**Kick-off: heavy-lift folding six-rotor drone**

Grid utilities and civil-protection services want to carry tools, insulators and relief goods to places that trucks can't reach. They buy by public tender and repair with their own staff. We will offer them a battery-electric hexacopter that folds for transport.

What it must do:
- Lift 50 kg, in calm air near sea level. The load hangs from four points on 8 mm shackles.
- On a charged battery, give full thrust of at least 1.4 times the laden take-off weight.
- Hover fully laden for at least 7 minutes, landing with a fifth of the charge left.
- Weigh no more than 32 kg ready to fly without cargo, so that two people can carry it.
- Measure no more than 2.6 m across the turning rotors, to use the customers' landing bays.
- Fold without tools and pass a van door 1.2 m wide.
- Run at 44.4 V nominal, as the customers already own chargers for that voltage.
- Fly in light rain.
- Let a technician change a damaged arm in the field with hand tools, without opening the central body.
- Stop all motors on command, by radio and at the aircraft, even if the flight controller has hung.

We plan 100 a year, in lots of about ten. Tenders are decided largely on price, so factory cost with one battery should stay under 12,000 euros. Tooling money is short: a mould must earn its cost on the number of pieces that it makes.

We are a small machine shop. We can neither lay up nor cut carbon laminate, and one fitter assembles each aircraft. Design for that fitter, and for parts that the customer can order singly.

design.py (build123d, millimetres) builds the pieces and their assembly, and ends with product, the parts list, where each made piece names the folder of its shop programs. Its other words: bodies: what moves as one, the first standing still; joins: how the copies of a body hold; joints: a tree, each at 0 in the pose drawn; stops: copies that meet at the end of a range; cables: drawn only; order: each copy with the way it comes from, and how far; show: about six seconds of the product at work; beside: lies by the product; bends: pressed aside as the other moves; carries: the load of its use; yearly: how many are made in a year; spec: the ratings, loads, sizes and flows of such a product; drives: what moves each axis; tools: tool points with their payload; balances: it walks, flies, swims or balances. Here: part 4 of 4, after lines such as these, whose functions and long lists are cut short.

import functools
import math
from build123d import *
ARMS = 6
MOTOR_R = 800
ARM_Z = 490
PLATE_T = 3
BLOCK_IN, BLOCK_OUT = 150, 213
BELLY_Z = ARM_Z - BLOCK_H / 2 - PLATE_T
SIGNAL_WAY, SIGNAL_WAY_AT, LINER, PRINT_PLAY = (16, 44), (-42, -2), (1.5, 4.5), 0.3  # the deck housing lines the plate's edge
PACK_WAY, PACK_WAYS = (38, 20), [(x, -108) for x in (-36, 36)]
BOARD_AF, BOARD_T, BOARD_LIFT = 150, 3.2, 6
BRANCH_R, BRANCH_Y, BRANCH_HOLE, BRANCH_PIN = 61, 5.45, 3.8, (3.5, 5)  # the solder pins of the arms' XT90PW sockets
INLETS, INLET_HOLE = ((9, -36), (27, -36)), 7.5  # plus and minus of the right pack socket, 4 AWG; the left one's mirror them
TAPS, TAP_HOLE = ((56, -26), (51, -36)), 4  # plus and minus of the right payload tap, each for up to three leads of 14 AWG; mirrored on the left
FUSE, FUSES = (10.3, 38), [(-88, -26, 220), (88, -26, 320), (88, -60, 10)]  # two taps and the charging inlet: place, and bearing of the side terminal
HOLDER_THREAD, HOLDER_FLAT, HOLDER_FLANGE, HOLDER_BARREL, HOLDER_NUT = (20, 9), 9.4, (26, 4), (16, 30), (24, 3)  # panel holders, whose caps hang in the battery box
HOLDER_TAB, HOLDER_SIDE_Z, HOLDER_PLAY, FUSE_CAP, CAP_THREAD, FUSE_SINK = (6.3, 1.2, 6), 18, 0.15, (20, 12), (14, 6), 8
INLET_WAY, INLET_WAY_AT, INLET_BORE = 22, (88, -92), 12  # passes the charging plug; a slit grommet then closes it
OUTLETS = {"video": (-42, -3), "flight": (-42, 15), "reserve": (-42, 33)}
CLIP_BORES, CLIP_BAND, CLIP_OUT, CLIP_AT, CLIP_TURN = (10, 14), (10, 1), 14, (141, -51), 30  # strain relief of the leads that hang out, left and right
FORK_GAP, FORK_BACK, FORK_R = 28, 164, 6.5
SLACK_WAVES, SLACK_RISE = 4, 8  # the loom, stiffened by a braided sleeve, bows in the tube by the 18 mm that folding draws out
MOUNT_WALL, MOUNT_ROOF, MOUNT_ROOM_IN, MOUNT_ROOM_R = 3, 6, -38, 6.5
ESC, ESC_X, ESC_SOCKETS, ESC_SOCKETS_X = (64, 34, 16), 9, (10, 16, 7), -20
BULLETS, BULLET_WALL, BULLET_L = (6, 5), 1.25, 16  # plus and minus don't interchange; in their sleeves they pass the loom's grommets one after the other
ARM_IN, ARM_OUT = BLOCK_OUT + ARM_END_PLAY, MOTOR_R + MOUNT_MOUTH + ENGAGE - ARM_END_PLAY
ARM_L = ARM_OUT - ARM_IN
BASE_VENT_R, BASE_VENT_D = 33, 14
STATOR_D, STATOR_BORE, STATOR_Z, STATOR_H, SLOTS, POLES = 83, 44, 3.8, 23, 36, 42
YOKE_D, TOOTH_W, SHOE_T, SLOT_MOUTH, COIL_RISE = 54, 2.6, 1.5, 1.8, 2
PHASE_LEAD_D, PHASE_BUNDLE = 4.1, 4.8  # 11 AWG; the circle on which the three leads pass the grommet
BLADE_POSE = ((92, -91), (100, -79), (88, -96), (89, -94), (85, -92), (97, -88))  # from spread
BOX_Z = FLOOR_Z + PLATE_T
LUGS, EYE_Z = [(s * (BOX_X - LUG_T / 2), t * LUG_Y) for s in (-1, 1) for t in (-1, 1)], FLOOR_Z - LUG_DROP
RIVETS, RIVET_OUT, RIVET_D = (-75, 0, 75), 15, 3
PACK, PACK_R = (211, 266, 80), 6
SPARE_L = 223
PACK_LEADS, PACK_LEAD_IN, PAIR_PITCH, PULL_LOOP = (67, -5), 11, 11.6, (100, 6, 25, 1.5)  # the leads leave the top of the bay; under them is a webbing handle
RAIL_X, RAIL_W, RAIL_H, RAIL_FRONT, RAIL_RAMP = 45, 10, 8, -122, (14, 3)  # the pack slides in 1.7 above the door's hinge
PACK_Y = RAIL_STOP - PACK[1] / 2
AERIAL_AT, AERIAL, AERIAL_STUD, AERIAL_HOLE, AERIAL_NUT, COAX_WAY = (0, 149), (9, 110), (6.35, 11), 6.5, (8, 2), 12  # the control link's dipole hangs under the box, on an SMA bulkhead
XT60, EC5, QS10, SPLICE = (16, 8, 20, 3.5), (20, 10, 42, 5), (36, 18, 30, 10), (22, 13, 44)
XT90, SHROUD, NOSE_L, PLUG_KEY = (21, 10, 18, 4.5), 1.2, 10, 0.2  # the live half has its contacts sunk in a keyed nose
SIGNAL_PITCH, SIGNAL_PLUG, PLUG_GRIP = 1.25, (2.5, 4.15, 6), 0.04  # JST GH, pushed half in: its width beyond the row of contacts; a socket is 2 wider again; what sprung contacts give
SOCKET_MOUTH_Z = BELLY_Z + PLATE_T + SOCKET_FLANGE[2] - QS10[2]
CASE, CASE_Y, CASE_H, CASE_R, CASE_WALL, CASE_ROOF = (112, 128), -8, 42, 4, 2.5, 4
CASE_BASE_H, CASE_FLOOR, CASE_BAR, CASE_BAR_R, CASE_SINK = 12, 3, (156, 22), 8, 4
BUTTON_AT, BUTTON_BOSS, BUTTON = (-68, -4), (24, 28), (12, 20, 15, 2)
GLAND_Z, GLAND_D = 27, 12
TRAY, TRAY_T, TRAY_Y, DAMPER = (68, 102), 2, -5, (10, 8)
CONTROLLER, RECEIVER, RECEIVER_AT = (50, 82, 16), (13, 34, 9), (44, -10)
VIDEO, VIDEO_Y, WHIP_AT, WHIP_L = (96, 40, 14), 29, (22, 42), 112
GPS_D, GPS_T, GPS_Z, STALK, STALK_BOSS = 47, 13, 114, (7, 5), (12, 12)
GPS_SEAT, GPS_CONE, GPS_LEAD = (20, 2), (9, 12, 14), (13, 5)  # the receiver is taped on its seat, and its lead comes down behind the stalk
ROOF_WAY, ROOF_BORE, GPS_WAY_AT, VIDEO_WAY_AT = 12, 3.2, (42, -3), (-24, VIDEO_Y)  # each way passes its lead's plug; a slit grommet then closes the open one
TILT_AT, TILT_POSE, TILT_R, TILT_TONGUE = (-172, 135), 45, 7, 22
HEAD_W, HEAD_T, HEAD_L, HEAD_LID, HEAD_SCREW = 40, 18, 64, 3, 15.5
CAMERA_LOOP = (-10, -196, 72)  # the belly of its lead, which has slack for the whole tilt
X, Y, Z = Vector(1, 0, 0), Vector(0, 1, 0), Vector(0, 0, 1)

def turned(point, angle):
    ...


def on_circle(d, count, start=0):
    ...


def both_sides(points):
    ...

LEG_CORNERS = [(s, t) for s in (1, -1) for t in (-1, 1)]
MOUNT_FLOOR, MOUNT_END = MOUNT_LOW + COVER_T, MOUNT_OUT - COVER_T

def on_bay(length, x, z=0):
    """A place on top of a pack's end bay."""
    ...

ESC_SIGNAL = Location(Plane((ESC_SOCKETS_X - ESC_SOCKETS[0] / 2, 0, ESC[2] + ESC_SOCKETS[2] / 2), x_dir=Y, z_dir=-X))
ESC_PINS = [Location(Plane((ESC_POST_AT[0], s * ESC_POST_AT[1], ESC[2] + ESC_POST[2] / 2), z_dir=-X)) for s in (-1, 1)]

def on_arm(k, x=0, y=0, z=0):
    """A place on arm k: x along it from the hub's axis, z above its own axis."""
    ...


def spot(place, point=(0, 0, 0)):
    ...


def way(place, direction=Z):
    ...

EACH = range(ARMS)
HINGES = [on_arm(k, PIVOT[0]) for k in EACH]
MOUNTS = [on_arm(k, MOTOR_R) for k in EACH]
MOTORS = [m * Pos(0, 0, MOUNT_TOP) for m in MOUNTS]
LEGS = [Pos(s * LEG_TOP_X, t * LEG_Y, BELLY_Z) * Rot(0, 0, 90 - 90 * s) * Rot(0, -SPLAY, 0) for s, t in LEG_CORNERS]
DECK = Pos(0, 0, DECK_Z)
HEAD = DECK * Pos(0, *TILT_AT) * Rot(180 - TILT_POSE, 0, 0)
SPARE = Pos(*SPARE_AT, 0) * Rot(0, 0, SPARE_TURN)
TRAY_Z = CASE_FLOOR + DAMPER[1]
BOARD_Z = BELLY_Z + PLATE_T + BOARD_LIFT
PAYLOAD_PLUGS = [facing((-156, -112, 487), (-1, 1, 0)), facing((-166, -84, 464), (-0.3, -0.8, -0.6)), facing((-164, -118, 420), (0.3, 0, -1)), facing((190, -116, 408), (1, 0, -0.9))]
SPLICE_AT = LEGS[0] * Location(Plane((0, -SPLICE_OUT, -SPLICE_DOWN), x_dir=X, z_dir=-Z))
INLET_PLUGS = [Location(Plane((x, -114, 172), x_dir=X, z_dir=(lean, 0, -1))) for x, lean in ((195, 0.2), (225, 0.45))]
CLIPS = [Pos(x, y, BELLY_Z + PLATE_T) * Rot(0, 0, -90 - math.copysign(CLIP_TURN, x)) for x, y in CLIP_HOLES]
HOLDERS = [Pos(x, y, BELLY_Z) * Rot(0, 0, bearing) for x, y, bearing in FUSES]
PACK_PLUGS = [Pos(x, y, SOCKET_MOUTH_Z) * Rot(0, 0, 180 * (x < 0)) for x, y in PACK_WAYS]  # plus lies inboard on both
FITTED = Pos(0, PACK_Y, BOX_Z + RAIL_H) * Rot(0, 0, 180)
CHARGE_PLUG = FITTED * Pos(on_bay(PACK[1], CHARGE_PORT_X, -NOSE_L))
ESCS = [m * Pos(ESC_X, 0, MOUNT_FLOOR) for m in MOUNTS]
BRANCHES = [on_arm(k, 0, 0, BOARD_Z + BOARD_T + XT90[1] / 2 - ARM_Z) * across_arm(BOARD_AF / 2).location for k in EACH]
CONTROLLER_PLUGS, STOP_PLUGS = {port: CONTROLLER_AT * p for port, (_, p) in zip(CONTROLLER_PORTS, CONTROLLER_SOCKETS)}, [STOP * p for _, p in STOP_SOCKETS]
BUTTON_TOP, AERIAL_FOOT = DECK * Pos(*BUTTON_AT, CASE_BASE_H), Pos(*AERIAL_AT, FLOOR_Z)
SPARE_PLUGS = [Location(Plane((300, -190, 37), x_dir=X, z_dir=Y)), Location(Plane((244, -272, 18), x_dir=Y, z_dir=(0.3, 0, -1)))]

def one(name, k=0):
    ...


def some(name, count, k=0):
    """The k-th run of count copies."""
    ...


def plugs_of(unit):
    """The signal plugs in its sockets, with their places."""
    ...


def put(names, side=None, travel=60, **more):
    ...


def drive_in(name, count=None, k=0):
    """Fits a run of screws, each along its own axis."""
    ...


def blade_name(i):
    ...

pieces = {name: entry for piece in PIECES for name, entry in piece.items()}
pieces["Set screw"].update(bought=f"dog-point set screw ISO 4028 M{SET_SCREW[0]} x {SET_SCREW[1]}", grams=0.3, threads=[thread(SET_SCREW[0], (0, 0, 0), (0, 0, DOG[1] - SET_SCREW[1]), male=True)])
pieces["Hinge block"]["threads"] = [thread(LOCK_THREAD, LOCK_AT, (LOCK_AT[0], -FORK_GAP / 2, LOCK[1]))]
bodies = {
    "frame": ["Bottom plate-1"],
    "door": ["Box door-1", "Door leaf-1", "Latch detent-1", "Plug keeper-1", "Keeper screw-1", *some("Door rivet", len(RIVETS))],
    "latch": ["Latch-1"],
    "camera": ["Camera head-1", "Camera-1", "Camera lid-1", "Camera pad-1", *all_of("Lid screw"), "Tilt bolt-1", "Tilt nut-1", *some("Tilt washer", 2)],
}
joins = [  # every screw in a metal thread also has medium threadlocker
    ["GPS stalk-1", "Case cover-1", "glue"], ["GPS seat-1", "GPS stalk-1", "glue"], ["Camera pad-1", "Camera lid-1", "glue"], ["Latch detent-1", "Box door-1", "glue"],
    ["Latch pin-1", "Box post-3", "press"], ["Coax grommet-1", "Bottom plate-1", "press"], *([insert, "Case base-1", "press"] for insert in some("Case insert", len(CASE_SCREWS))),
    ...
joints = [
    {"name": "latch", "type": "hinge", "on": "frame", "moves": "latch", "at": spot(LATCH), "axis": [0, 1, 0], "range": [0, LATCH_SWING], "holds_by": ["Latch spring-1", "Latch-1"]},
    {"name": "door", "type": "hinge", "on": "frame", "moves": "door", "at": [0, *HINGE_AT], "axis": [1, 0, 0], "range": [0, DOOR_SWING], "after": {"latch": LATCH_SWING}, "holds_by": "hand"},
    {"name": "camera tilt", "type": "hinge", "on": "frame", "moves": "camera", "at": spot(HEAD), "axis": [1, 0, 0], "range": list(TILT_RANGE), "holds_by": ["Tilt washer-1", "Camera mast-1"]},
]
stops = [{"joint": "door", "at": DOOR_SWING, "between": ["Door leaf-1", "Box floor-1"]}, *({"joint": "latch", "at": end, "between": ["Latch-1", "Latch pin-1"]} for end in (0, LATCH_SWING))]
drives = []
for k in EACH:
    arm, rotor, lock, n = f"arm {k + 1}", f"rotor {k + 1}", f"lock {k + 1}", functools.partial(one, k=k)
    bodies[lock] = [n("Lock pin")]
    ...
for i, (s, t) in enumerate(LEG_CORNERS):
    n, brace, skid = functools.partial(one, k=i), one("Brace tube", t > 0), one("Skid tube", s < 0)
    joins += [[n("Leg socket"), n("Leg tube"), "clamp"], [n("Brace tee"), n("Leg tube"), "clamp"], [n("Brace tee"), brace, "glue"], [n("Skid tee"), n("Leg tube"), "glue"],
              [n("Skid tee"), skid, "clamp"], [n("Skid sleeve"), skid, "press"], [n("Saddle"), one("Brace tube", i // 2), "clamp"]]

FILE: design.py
def arm_steps(k):
    """The loom is fed in from the hub, small ends first, and plugged to the controller as the cover goes on. An arm comes off its loom again without the hub being opened."""
    n, out, across = functools.partial(one, k=k), way(HINGES[k], X), way(HINGES[k], Y)
    inward, near = way(HINGES[k], -X), way(HINGES[k], -Y)
    bearings = [[one("Bearing outer ring", i), one("Bearing inner ring", i)] for i in (2 * k, 2 * k + 1)]
    return [
        {"group": f"bell {k + 1}", "steps": [put(n("Rotor cap")), put(n("Motor shaft"), Z), put(n("Rotor ring"), -Z), put(n("Rotor magnets"), -Z)]},  # then balanced with putty under its crown
        {"group": f"motor {k + 1}", "steps": [
            put(n("Motor base")), put(bearings[1], -Z), put(n("Outer spacer"), -Z), put(bearings[0], -Z), put(n("Stator key"), inward, 8), put([n("Stator"), n("Stator winding")], Z),
            put(n("Bearing spring"), Z), put(f"@bell {k + 1}", Z), put(n("Shaft washer"), -Z), *drive_in("Shaft screw", 1, k)]},
        {"group": f"cover {k + 1}", "steps": [put(n("Mount cover")), put(n("Speed controller"), Z), put(n("Mount guard"), -Z),
                                              put([n("Plus bullet"), n("Minus bullet"), plugs_of(n("Speed controller"))[0][0]], inward, 12)]},
        {"group": f"socket {k + 1}", "steps": [put(n("Arm socket")), put(one("Tube grommet", 2 * k), out)]},
        {"group": f"arm {k + 1}", "steps": [
            put(n("Motor mount")), put(one("Tube grommet", 2 * k + 1), inward), put(n("Phase grommet"), -Z), put(f"@motor {k + 1}", Z), *drive_in("Motor screw", 4, k),
            put(n("Arm tube"), inward), put(f"@socket {k + 1}", inward), *drive_in("Set screw", 2, k), *drive_in("Mount clamp screw", 2, k), *drive_in("Socket clamp screw", 2, k)]},
        put(n("Block grommet"), inward, 20), put(f"@arm {k + 1}", out), put(n("Fold buffer"), Z, 12), put(n("Pin washer"), near, 15), put(n("Hinge pin"), near), put(n("Nut washer"), across, 15), put(n("Hinge nut"), across, 15),
        put([n("Lock body"), n("Lock pin")], near, 20), put(f"@cover {k + 1}", -Z), *drive_in("Cover screw", 4, k), put(n("Branch plug"), out, 12),
    ]


def propeller_steps(k):
    blades = [{"group": f"blade {i + 1}", "steps": [put(one("Blade root", i)), put(blade_name(i), Z, 12)]} for i in (2 * k, 2 * k + 1)]  # moulded round its root
    return [
        *blades, put(one("Propeller hub", k), Z), *drive_in("Hub screw", 4, k), put(some("Blade pin", 2, k), Z), put(some("Blade washer", 2, k), Z), *(put("@" + b["group"], Z) for b in blades),
        put(some("Blade damper", 2, k) + some("Bar spacer", 2, k), Z), put(one("Top bar", k), Z), *drive_in("Bar screw", 2, k),
    ]


TEE_SCREWS = 2 * ARMS  # where their set screws begin


def brace_steps(i):
    """The saddles stay loose until the legs are in."""
    corners = [c for c, (s, t) in enumerate(LEG_CORNERS) if (t > 0) == i]
    return {"group": f"brace {i + 1}", "steps": [
        put(one("Brace tube", i)), put(one("Saddle", 2 * i), -X, 140), put(one("Saddle", 2 * i + 1), X, 140),
        *(put(one("Brace tee", c), X * LEG_CORNERS[c][0]) for c in corners), *(step for c in corners for step in drive_in("Brace bolt", 1, c)), put([one("Brace nut", c) for c in corners], -Z, 10)]}


def skid_steps(i):
    """A skid with both its legs, set parallel by the holes in the skid, goes in as one."""
    corners, up = (2 * i, 2 * i + 1), way(LEGS[2 * i])
    return [{"group": f"skid {i + 1}", "steps": [
                put(one("Skid tube", i)), *(put(one("Skid tee", c), Y * LEG_CORNERS[c][1], 320) for c in corners), *drive_in("Set screw", 2, TEE_SCREWS // 2 + i),
                *drive_in("Tee clamp screw", 2, i), put(some("Leg tube", 2, i), up), *(put(one("Skid sleeve", c), Y * LEG_CORNERS[c][1], 120) for c in corners)]},
            put(f"@skid {i + 1}", way(LEGS[2 * i], -Z), 260), *drive_in("Leg clamp screw", 2, i), *drive_in("Brace clamp screw", 2, i)]


order = [
    *({"group": f"block {k + 1}", "steps": [put(one("Hinge block", k)), put(some("Block dowel", 2, k), -Z, 12)]} for k in EACH),
    {"group": "board", "steps": [put("Power board-1"), put(some("Branch socket", ARMS), Z, 10)]},  # sockets and heavy leads are soldered on a preheater, and the whole is then varnished
    put("Bottom plate-1"), *(put(f"@block {k + 1}", Z) for k in EACH), *drive_in("Belly screw"), *drive_in("Block screw"), put(some("Hub spacer", 4), Z), *drive_in("Spacer screw"),
    put(some("Fuse holder", len(FUSES)), -Z), put(some("Holder nut", len(FUSES)), Z), put([*some("Payload fuse", 2), "Inlet fuse-1"], -Z, 45), put(some("Fuse cap", len(FUSES)), -Z, 20),
    put(some("Board spacer", 4), Z), put("@board", Z), *drive_in("Board screw"), put(some("Board nut", 4), -Z), put(some("Pack socket", 2), Z), *drive_in("Socket screw"),
    put(["Stop unit-1", "Coax grommet-1", "Inlet grommet-1"], Z),
    {"group": "door", "steps": [put("Box door-1"), put(["Door leaf-1", "Floor leaf-1"], -Y), put(some("Door rivet", len(RIVETS)), -Y, 10), put("Latch detent-1", -Y, 10),
                                put("Plug keeper-1", Y), *drive_in("Keeper screw")]},
    brace_steps(0), brace_steps(1),
    {"group": "box", "steps": [
        put("Box floor-1"), put(some("Pack rail", 2), Z), *drive_in("Rail screw"), put("@brace 1", -Z), put("@brace 2", -Z), *drive_in("Saddle screw"),
        put(some("Box post", 4), Z, 170), *drive_in("Post screw"),
        put("Box side-1", -X), put("Box side-2", X), put(some("Hanger", 2), Z), *drive_in("Side screw"), put("Box back-1", Y), *drive_in("Back screw"), put("Latch pin-1", -Y)]},
    put(some("Leg socket", 4), -Z), *drive_in("Leg screw"), put(["Payload clip-1", "Inlet clip-1"], Z), *drive_in("Clip screw"), put(some("Clip nut", 2), -Z, 10),
    put("@box", -Z, 200), *drive_in("Hanger screw"), put(some("Cargo lug", 4), Z, 230), *drive_in("Lug screw"),
    put("Control antenna-1", -Z, 15), put("Antenna nut-1", Z, 15),
    *skid_steps(0), *skid_steps(1), *drive_in("Saddle clamp screw"),
    *(step for k in EACH for step in arm_steps(k)),
    put([plug for plug, _ in plugs_of("Stop unit-1")], Z, 8), put("Top plate-1", Z), *drive_in("Deck screw"),
    {"group": "lid", "steps": [put("Camera lid-1"), put("Camera pad-1", way(HEAD, -Y))]},
    {"group": "camera", "steps": [put("Camera head-1"), put("Camera-1", way(HEAD, Y)), put("@lid", way(HEAD, Y)), *drive_in("Lid screw")]},
    {"group": "deck cover", "steps": [
        put("Case cover-1"), put("Camera mast-1", Z), *drive_in("Mast screw"), put("Gland-1", -Y, 12), put("Gland nut-1", Y, 12), put(["Video transmitter-1", "Video antenna-1"], Z),
        put("GPS stalk-1", Z), put("GPS seat-1", Z), put("Tilt washer-1", -X, 6), put("Tilt washer-2", X, 6), put("@camera", -Y), *drive_in("Tilt bolt"), put("Tilt nut-1", -X)]},
    {"group": "deck base", "steps": [
        put("Case base-1"), put(some("Case insert", 4), Z, 10), put(some("Damper", 4), Z), *drive_in("Damper screw"), put("Tray-1", Z), *drive_in("Tray screw"),
        put("Flight controller-1", Z), put("Receiver-1", Z), put("Arming button-1", Z), put("Button nut-1", -Z, 25)]},
    put("@deck base", Z), *drive_in("Case screw"), *(put(plug, way(place), 8) for plug, place in plugs_of("Flight controller-1")),
    put("@deck cover", Z), *drive_in("Housing screw"), put("GPS receiver-1", Z), put("Roof grommet-1", Z, 10),  # its plug went through the roof and into the controller while the cover was up
    *(step for k in EACH for step in propeller_steps(k)),
    put(some("Payload plug", 3), -X, 30), put(["Payload plug-4", "Lead splice-1", *some("Inlet plug", 2)], -Y, 30), put("Lead tie-1", in_place="tied"),
    put("Spare pack-1", -Y, 300), put(some("Pack plug", 2, 1), Z), put("Radio-1", Y, 400),
    # Nothing is live until here: the pack is fitted and plugged last, and only the door follows.
    put("Battery pack-1", -Y, 320), put(some("Pack strap", 2), in_place="tied"), put("Charge plug-1", path=[[0, 0, 15], [0, -100, 0]]), put(some("Pack plug", 2), path=[[0, 0, -15], [0, -100, 0]]),
    put("@door", -Y), put(some("Floor rivet", len(RIVETS)), -Z, 10), put("Latch spacer-1", -Y), put("Latch-1", -Y), put("Latch spring-1", -Y), *drive_in("Latch screw"),
]


def lead(d, colour, *points):
    """A cable through points (body, place, point in that place, direction)."""
    return {"d": d, "finish": f"{colour} rubber", "through": [[body, spot(place, at), way(place, Vector(toward).normalized())] for body, place, at, toward in points]}


def fixed(place, *points):
    return [("frame", place, at, toward) for at, toward in points]


def beside(left, *points):
    """The points of a lead that runs so far to the left of the given ones."""
    return fixed(HUB, *((Vector(at) + Z.cross(Vector(toward)).normalized() * left, toward) for at, toward in points))


HUB, PAD_Z, POLES_OF = Location(), BOARD_Z + BOARD_T, ((-1, "red"), (1, "black"))
FC_TOP, PLUG_END = TRAY_Z + TRAY_T + CONTROLLER[2], (0, 0, SIGNAL_PLUG[2] / 2)
PACK_TOP, PACK_PIN = BOX_Z + RAIL_H + PACK[2], QS10[0] / 4.4


def down_the_arm(k, y, z, plug, length):
    """Between the tongue's flanks, through the socket, in waves along the tube, to a plug on the speed controller. One braided sleeve holds the three leads"""
    arm, here, mouth, step = f"arm {k + 1}", on_arm(k), ARM_IN + 6, (ARM_L - 12) / (2 * SLACK_WAVES + 1)
    waves = [(mouth + step * i, y, SLACK_RISE * (-1) ** (i + 1) + z / 2) for i in range(1, 2 * SLACK_WAVES + 1)]
    return [*fixed(here, ((BLOCK_IN - 5, y, z), X), ((FORK_BACK + 4, y, z), X)),
            *((arm, here, at, X) for at in ((mouth, y, z), *waves, (ARM_OUT - 6, y, z), (MOTOR_R + MOUNT_ROOM_IN - 2, y, z))), (arm, ESCS[k] * plug, (0, 0, length), -Z)]


def phase_lead(k, x, y):
    """Long enough for the cover to be lowered with the controller, and the plugs pulled."""
    arm, high, start = f"arm {k + 1}", MOUNT_FLOOR + ESC[2] + PHASE_LEAD_D / 2 + 0.1, ESC_X + ESC_SOCKETS_X + ESC_SOCKETS[0] / 2
    return lead(PHASE_LEAD_D, "black", *((arm, MOUNTS[k], (along, spread * y, high), X) for along, spread in ((start, 2.3), (BASE_VENT_R + x - 12.5, 2))),
                *((arm, MOTORS[k], (BASE_VENT_R + x, y, z), Z) for z in (-MOUNT_ROOF, STATOR_Z - COIL_RISE)))


def round_the_hub(k):
    """From the stop unit to arm k, under the top plate."""
    socket, bearing = (4, 5, 0, 1, 2, 3)[k], (0, 60, 120, 180, 240, -60)[k]
    sense = 1 if bearing > 90 else -1
    radius = 110 + 4 * abs(bearing - 90) // 60
    ring = [(Rot(0, 0, angle), (radius, 0, ARM_Z + 16), Y * sense) for angle in range(90 + 30 * sense, bearing, 30 * sense)]
    return [*fixed(STOP_PLUGS[socket], (PLUG_END, Z)), *(("frame", *point) for point in ring)]


def arm_cables(k):
    return [
        *(lead(4.6, colour, *fixed(BRANCHES[k], ((s * BRANCH_Y, 0, XT90[2]), Z)), *down_the_arm(k, s * 2.5, -2, pin, BULLET_L)) for (s, colour), pin in zip(POLES_OF, ESC_PINS)),
        lead(2.5, "grey", *round_the_hub(k), *down_the_arm(k, 0, 2, ESC_SIGNAL, PLUG_END[2])),
        *(phase_lead(k, x, y) for x, y in on_circle(PHASE_BUNDLE, 3)),
    ]


def through_clip(side, angle, off_centre):
    """Outward through the left (0) or the right (1) P-clip; the angle runs from its free side over the top."""
    (across, up), out = turned((off_centre, 0), angle), 2 * side - 1
    return fixed(CLIPS[side], *(((CLIP_OUT + across, end * out * CLIP_BAND[0] / 2, CLIP_BORES[side] / 2 + CLIP_BAND[1] + up), Y * out) for end in (-1, 1)))


def holder_end(i, toward, *reaches):
    """Points on a level line through a fuse holder's end terminal."""
    return fixed(HUB, *((Vector(*FUSES[i][:2], BELLY_Z + HOLDER_BARREL[1] + HOLDER_TAB[2] / 2) + toward * reach, toward) for reach in reaches))


def holder_side(i, up=0):
    return fixed(HOLDERS[i], ((HOLDER_BARREL[0] / 2 + HOLDER_TAB[1], 0, HOLDER_SIDE_Z + up), X))


def pack_lead(i, s, d):
    """Pair i of both packs: s is -1 for plus, 1 for minus and 0 for the data lead between them. In the box it stands in a loop, clear of the wrap, and is plugged at the door."""
    out, plug_x, side = -PACK_LEADS[i], PACK_WAYS[i][0], s * (2 * i - 1) * PAIR_PITCH / 2
    loop = fixed(HUB, ((out + side, PACK_Y - PACK[1] / 2 + PACK_LEAD_IN, PACK_TOP + 33), Z), ((out + side, -88, PACK_TOP + 67), Y), ((out + 10 + side, -53, PACK_TOP + 40), (0.3, 0, -1)),
                 ((plug_x - 6 + 1.3 * side, -80, PACK_TOP + 12), (0.3, -1, 0)))
    spare = ([((134, -378, 116), (1, 0.6, 0)), ((203, -339, 90), (1, 0.5, -0.55)), ((272, -324, 60), (1, 0.3, -0.3)), ((308, -274, 42), (0, 1, -0.2))],
             [((148, -308, 124), (1, 0.45, 0)), ((208, -280, 100), (1, 0.4, -0.9))])
    return [lead(d, "black", *fixed(pack, (on_bay(length, PACK_LEADS[i] - side), Z)), *way_there, *fixed(plug, ((s * PACK_PIN, 0, -QS10[2]), Z)))
            for pack, length, way_there, plug in ((FITTED, PACK[1], loop, PACK_PLUGS[i]), (SPARE, SPARE_L, beside(side, *spare[i]), SPARE_PLUGS[i]))]


def inlet_lead(i, s, colour):
    """In an arch from a pack socket to the board."""
    start, end, crown = Vector(spot(PACK_PLUGS[i], (s * PACK_PIN, 0, QS10[2]))), Vector(*both_sides(INLETS)[2 * i + (s > 0)], PAD_Z), ARM_Z + 16
    along = Vector(end.X - start.X, end.Y - start.Y).normalized()
    return lead(9, colour, *fixed(HUB, (start, Z), (start + (Z + along) * (crown - start.Z), along), (end + (Z - along) * (crown - end.Z), along), (end, -Z)))


def from_tap(side, s, up=0):
    """Plus comes from the tap's fuse, minus from the board."""
    m, high = 2 * side - 1, PAD_Z + 14 + up
    if s < 0:
        return holder_side(side, up)
    return fixed(HUB, ((m * TAPS[1][0], TAPS[1][1], PAD_Z), Z), ((m * (66 + up), -41, high), (m, -0.2, 0)), ((m * 98, -45, high - 5 + 3 * side), (m, -0.3, -0.3)))


def into_box(s):
    """Through the bottom plate to the pack's charging port."""
    x, y = INLET_WAY_AT
    return [*fixed(HUB, ((x + 2.8 * s, y, BELLY_Z + PLATE_T), -Z), ((x + 2.8 * s, y, BELLY_Z - 5), -Z)), *fixed(CHARGE_PLUG, ((-s * BRANCH_Y, 0, XT90[2]), -Z))]


def supply_cables(s, colour):
    down_the_leg = [*beside(-3 * s, ((151, -91, ARM_Z - 14), (0.15, -1, 0)), ((150, -118, BELLY_Z - 20), (0, -0.15, -1))), *fixed(SPLICE_AT, ((-s * 3, 6, -80), Z), ((-s * 4, 0, 0), Z))]
    if s < 0:
        charging = [lead(5.5, colour, *holder_side(2), *through_clip(1, 180, 1.5), *down_the_leg), lead(5.5, colour, *holder_end(2, -Y, 3, 8), *into_box(s))]
    else:
        from_box = [(body, place, at, -Vector(toward)) for body, place, at, toward in into_box(s)[::-1]]
        charging = [lead(5.5, colour, *from_box, *fixed(HUB, ((96, -72, ARM_Z - 2), (0.5, 0.9, 0))), *through_clip(1, 0, 4.1), *down_the_leg)]
    return [
        *(cable for i in range(2) for cable in (*pack_lead(i, s, 9), inlet_lead(i, s, colour))),
        *charging,
        *(lead(5.5, colour, *fixed(SPLICE_AT, (((2 * i - 1) * 5, -s * 3, SPLICE[2]), Z)), *fixed(plug, ((s * 4.5, 0, 0), Z))) for i, plug in enumerate(INLET_PLUGS)),
        lead(3.2, colour, *from_tap(0, s, 3), *through_clip(0, 90 - 30 * s, 3.3), *beside(2 * s, ((-146, -84, ARM_Z - 6), (0.3, -1, 0.3)), ((-119, -114, ARM_Z), (0.1, -1, 0)), ((-135, -129, ARM_Z), -X)),
             *fixed(PAYLOAD_PLUGS[0], ((-s * 3.6, 0, 0), Z))),
        lead(3.2, colour, *from_tap(0, s), *through_clip(0, 90 - 90 * s, 3.3), *beside(3 * s, ((-155, -73, ARM_Z - 16), (-0.85, -0.5, -0.15))), *fixed(PAYLOAD_PLUGS[1], ((-s * 3.6, 0, 0), Z))),
        lead(3.2, "black", *from_tap(0, s, -3), *through_clip(0, 270 + 30 * s, 3.3), *beside(2 * s, ((-149, -94, ARM_Z - 18), (-0.3, -1, 0)), ((-162, -118, BELLY_Z - 12), (-0.2, -0.2, -1))),
             *fixed(PAYLOAD_PLUGS[2], ((-s * 3.6, 0, 0), Z))),
        lead(3.2, "black", *from_tap(1, s), *through_clip(1, 170 - 50 * s, 5.3), *beside(-2 * s, ((160, -88, ARM_Z - 13), (0.2, -1, -0.1)), ((170, -116, BELLY_Z - 26), (0.4, -0.3, -1))),
             *fixed(PAYLOAD_PLUGS[3], ((-s * 3.6, 0, 0), Z))),
    ]


def up_the_way(x, y):
    """From the hub into the deck housing."""
    return fixed(DECK, ((SIGNAL_WAY_AT[0] + x, y, -6), Z), ((SIGNAL_WAY_AT[0] + x, y, 5), Z))


def to_controller(port):
    return fixed(CONTROLLER_PLUGS[port], (PLUG_END, -Z))


def from_stop_unit(i, x):
    return [*fixed(STOP_PLUGS[ARMS + i], (PLUG_END, Z)), *fixed(HUB, ((x / 2, 85, ARM_Z + 12), (x / 60, -1, 0)), ((x, 40, ARM_Z + 4 + 4 * abs(i - 1)), -Y))]


def on_socket(i, behind):
    """A pair of a pack socket's signal contacts."""
    return (PACK_WAYS[i][0], PACK_WAYS[i][1] + behind, SOCKET_MOUTH_Z + QS10[2])

#   Pack, 44.4 V (50.4 full), 8 milliohm, 600 A lasting: 292 A hovering with 50 kg, 320 A when nearly empty, and 600 A for seconds at full thrust.
#   Two QS10 plugs in parallel bring it to the power board, each 160 A of its lasting 180, and 300 A of its peak 400, through 4 AWG (42 W a metre of pair, in free air). The pack has the sunk contacts, and the shut door keeps both plugs in.
#   A loop runs through signal contacts of both plugs to the flight controller, which doesn't arm while it is open. The same lead brings the pack's temperature and cell voltages.
#   Six branches, 49 to 53 A hovering, which each speed controller limits to 100 A at full thrust: an XT90 on the board, and 10 AWG through hinge and tube to bullets on the controller.
#   Three leads of 11 AWG go on to its stator, with 69 A hovering, at three quarters of the pack's voltage, and 107 A at most.
#   Charging inlet, 25 A: the two EC5 sockets at the front right leg, 8 AWG, a 32 A fuse, and an XT90 in the pack's own port. It doesn't touch the board, so the pack charges with its two plugs pulled.
#   Payload taps: 14 AWG to the XT60 sockets, behind a 15 A fuse on each side. All three fuses are changed through the door. A lead that is drawn as one holds all its cores
#   5 V 1 A, twice, from two regulators of the board: either one gives the 0.7 A of the flight controller, which feeds receiver, GNSS and stop unit. Six ways: two a pole, pack voltage, video enable.
#   24 V 1 A from the third regulator: 0.65 A to the video transmitter, which feeds the camera. The flight controller enables it when armed, and for a minute's check on the ground.
#   Ten ways run from the flight controller to the stop unit: six throttles, 5 V, ground, telemetry and stop state. Four go on to each arm: throttle, telemetry and their returns.
#   The arming button, and the receiver's stop channel by a lead of its own, open the throttle lines there, whatever the controller does.
cables = [
    *(cable for k in EACH for cable in arm_cables(k)),
    *(cable for s, colour in POLES_OF for cable in supply_cables(s, colour)),
    *(lead(3.2, "red", *fixed(HUB, ((m * TAPS[0][0], TAPS[0][1], PAD_Z), Z)), *holder_end(i, X * m, 0)) for i, m in enumerate((-1, 1))),
    *pack_lead(0, 0, 2.5),
    lead(2, "grey", *fixed(HUB, (on_socket(0, -3), Z), ((0, -126, ARM_Z + 2), X), (on_socket(1, -3), -Z))),
    lead(2.5, "grey", *fixed(HUB, (on_socket(0, 3), Z), ((-34, -80, ARM_Z + 2), Y), ((-44, -40, ARM_Z + 4), (-0.2, 1, 0))), *up_the_way(-2, -21), *to_controller("pack")),
    lead(3, "red", *fixed(HUB, ((*OUTLETS["flight"], PAD_Z), Z)), *up_the_way(-1, 4), *to_controller("flight")),
    lead(3, "red", *fixed(HUB, ((*OUTLETS["reserve"], PAD_Z), Z)), *up_the_way(-1, 17), *to_controller("reserve")),
    lead(3, "red", *fixed(HUB, ((*OUTLETS["video"], PAD_Z), Z)), *up_the_way(-5, -3),
         *fixed(DECK, ((-47, 12, 24), (0, 1, 0.3)), ((-35, VIDEO_Y, FC_TOP + 2.5), X), ((VIDEO_WAY_AT[0] - 1, VIDEO_Y, CASE_H), Z))),
    lead(4, "grey", *from_stop_unit(1, -24), *fixed(HUB, ((-28, 2, ARM_Z + 1), (-0.5, -1, 0))), *up_the_way(-1, -15), *to_controller("throttles")),
    lead(2, "grey", *from_stop_unit(0, -56), *fixed(HUB, ((-66, 6, ARM_Z + 6), -Y)), *fixed(BUTTON_TOP, ((0, 0, -BUTTON[1]), Z))),
    *(lead(d, colour, *start, *fixed(DECK, ((SIGNAL_WAY_AT[0] + x, along, -6), Z), ((SIGNAL_WAY_AT[0] + x, along, -1), Z), ((-29, along, CASE_FLOOR + 4.5), X), ((20, y, CASE_FLOOR + 3), X),
                                    ((RECEIVER_AT[0] - RECEIVER[0] / 2, y, CASE_FLOOR + 3), X)))
      for d, colour, start, x, along, y in ((2, "grey", from_stop_unit(2, -16), 4, 13, 2),
                                            (2.5, "black", [*fixed(AERIAL_FOOT, ((0, 0, AERIAL_STUD[1]), Z)), *fixed(HUB, ((*AERIAL_AT, BELLY_Z - 10), Z), ((*AERIAL_AT, ARM_Z), Z), ((-4, 124, ARM_Z + 19), -Y), ((-34, 40, ARM_Z + 10), -Y))], 4, 9, -3))),
    lead(3, "black", *fixed(DECK, ((*GPS_LEAD, GPS_Z), -Z), ((9, 3, CASE_H + 36), -Z), ((27, 0, CASE_H + 15), (1, -0.1, -0.1)), ((*GPS_WAY_AT, CASE_H + 2), -Z), ((*GPS_WAY_AT, CASE_H - CASE_ROOF), -Z),
                            ((42, 9, FC_TOP - 6), (0, 1, -0.3))), *to_controller("GNSS")),
    lead(2, "grey", *fixed(DECK, ((RECEIVER_AT[0], RECEIVER_AT[1] - RECEIVER[1] / 2, CASE_FLOOR + RECEIVER[2] / 2), -Y)), *to_controller("receiver")),
    lead(4, "black", *fixed(DECK, ((VIDEO_WAY_AT[0] + 2, VIDEO_Y + 3, CASE_H), (0, -0.6, -1)), ((-18, 8, FC_TOP + 4), -Y), ((0, -44, FC_TOP + 3), -Y), ((0, CASE_Y - CASE[1] / 2 + 8, GLAND_Z), -Y),
                            ((0, CASE_Y - CASE[1] / 2 - 22, GLAND_Z), -Y), (CAMERA_LOOP, (0, -1.3, 1))),
         ("camera", HEAD, (0, 3 * (TILT_R + 1), HEAD_T), -Z), ("camera", HEAD, (0, 3 * (TILT_R + 1), HEAD_T / 2 - TILT_R), -Z)),
]

SPREAD = {f"blade {k + 1}{'ab'[i]}": -BLADE_POSE[k][i] for k in EACH for i in (0, 1)}
product = {
    "name": "Heavy-lift folding hexacopter",
    "yearly": 100,
    "pieces": pieces,
    "bodies": bodies,
    "joins": joins,
    "joints": joints,
    "stops": stops,
    "bends": [["Latch detent-1", "Latch-1"]],
    "drives": drives,
    "tools": [{"on": "Cargo lug-1", "at": [0, 0, EYE_Z], "payload_kg": 50}],
    "balances": True,
    "beside": ["Spare pack-1", "Radio-1"],
    "cables": cables,
    "order": order,
    "show": [
        {"move": SPREAD, "seconds": 1.5},
        {"move": {"camera tilt": -TILT_POSE}, "seconds": 0.5},
        {"move": {f"rotor {k + 1}": (-1) ** k * 1800 for k in EACH}, "seconds": 4, "steady": True},
    ],
    "carries": [{"on": some("Cargo lug", 4), "newtons": 490}],
    "spec": {
        "grams": 19000 + 9000,
        "volts": 44.4,
        "loads": [{"on": "Propeller hub-1", "newtons": 200, "way": [0, 0, 1]}],
    },
}
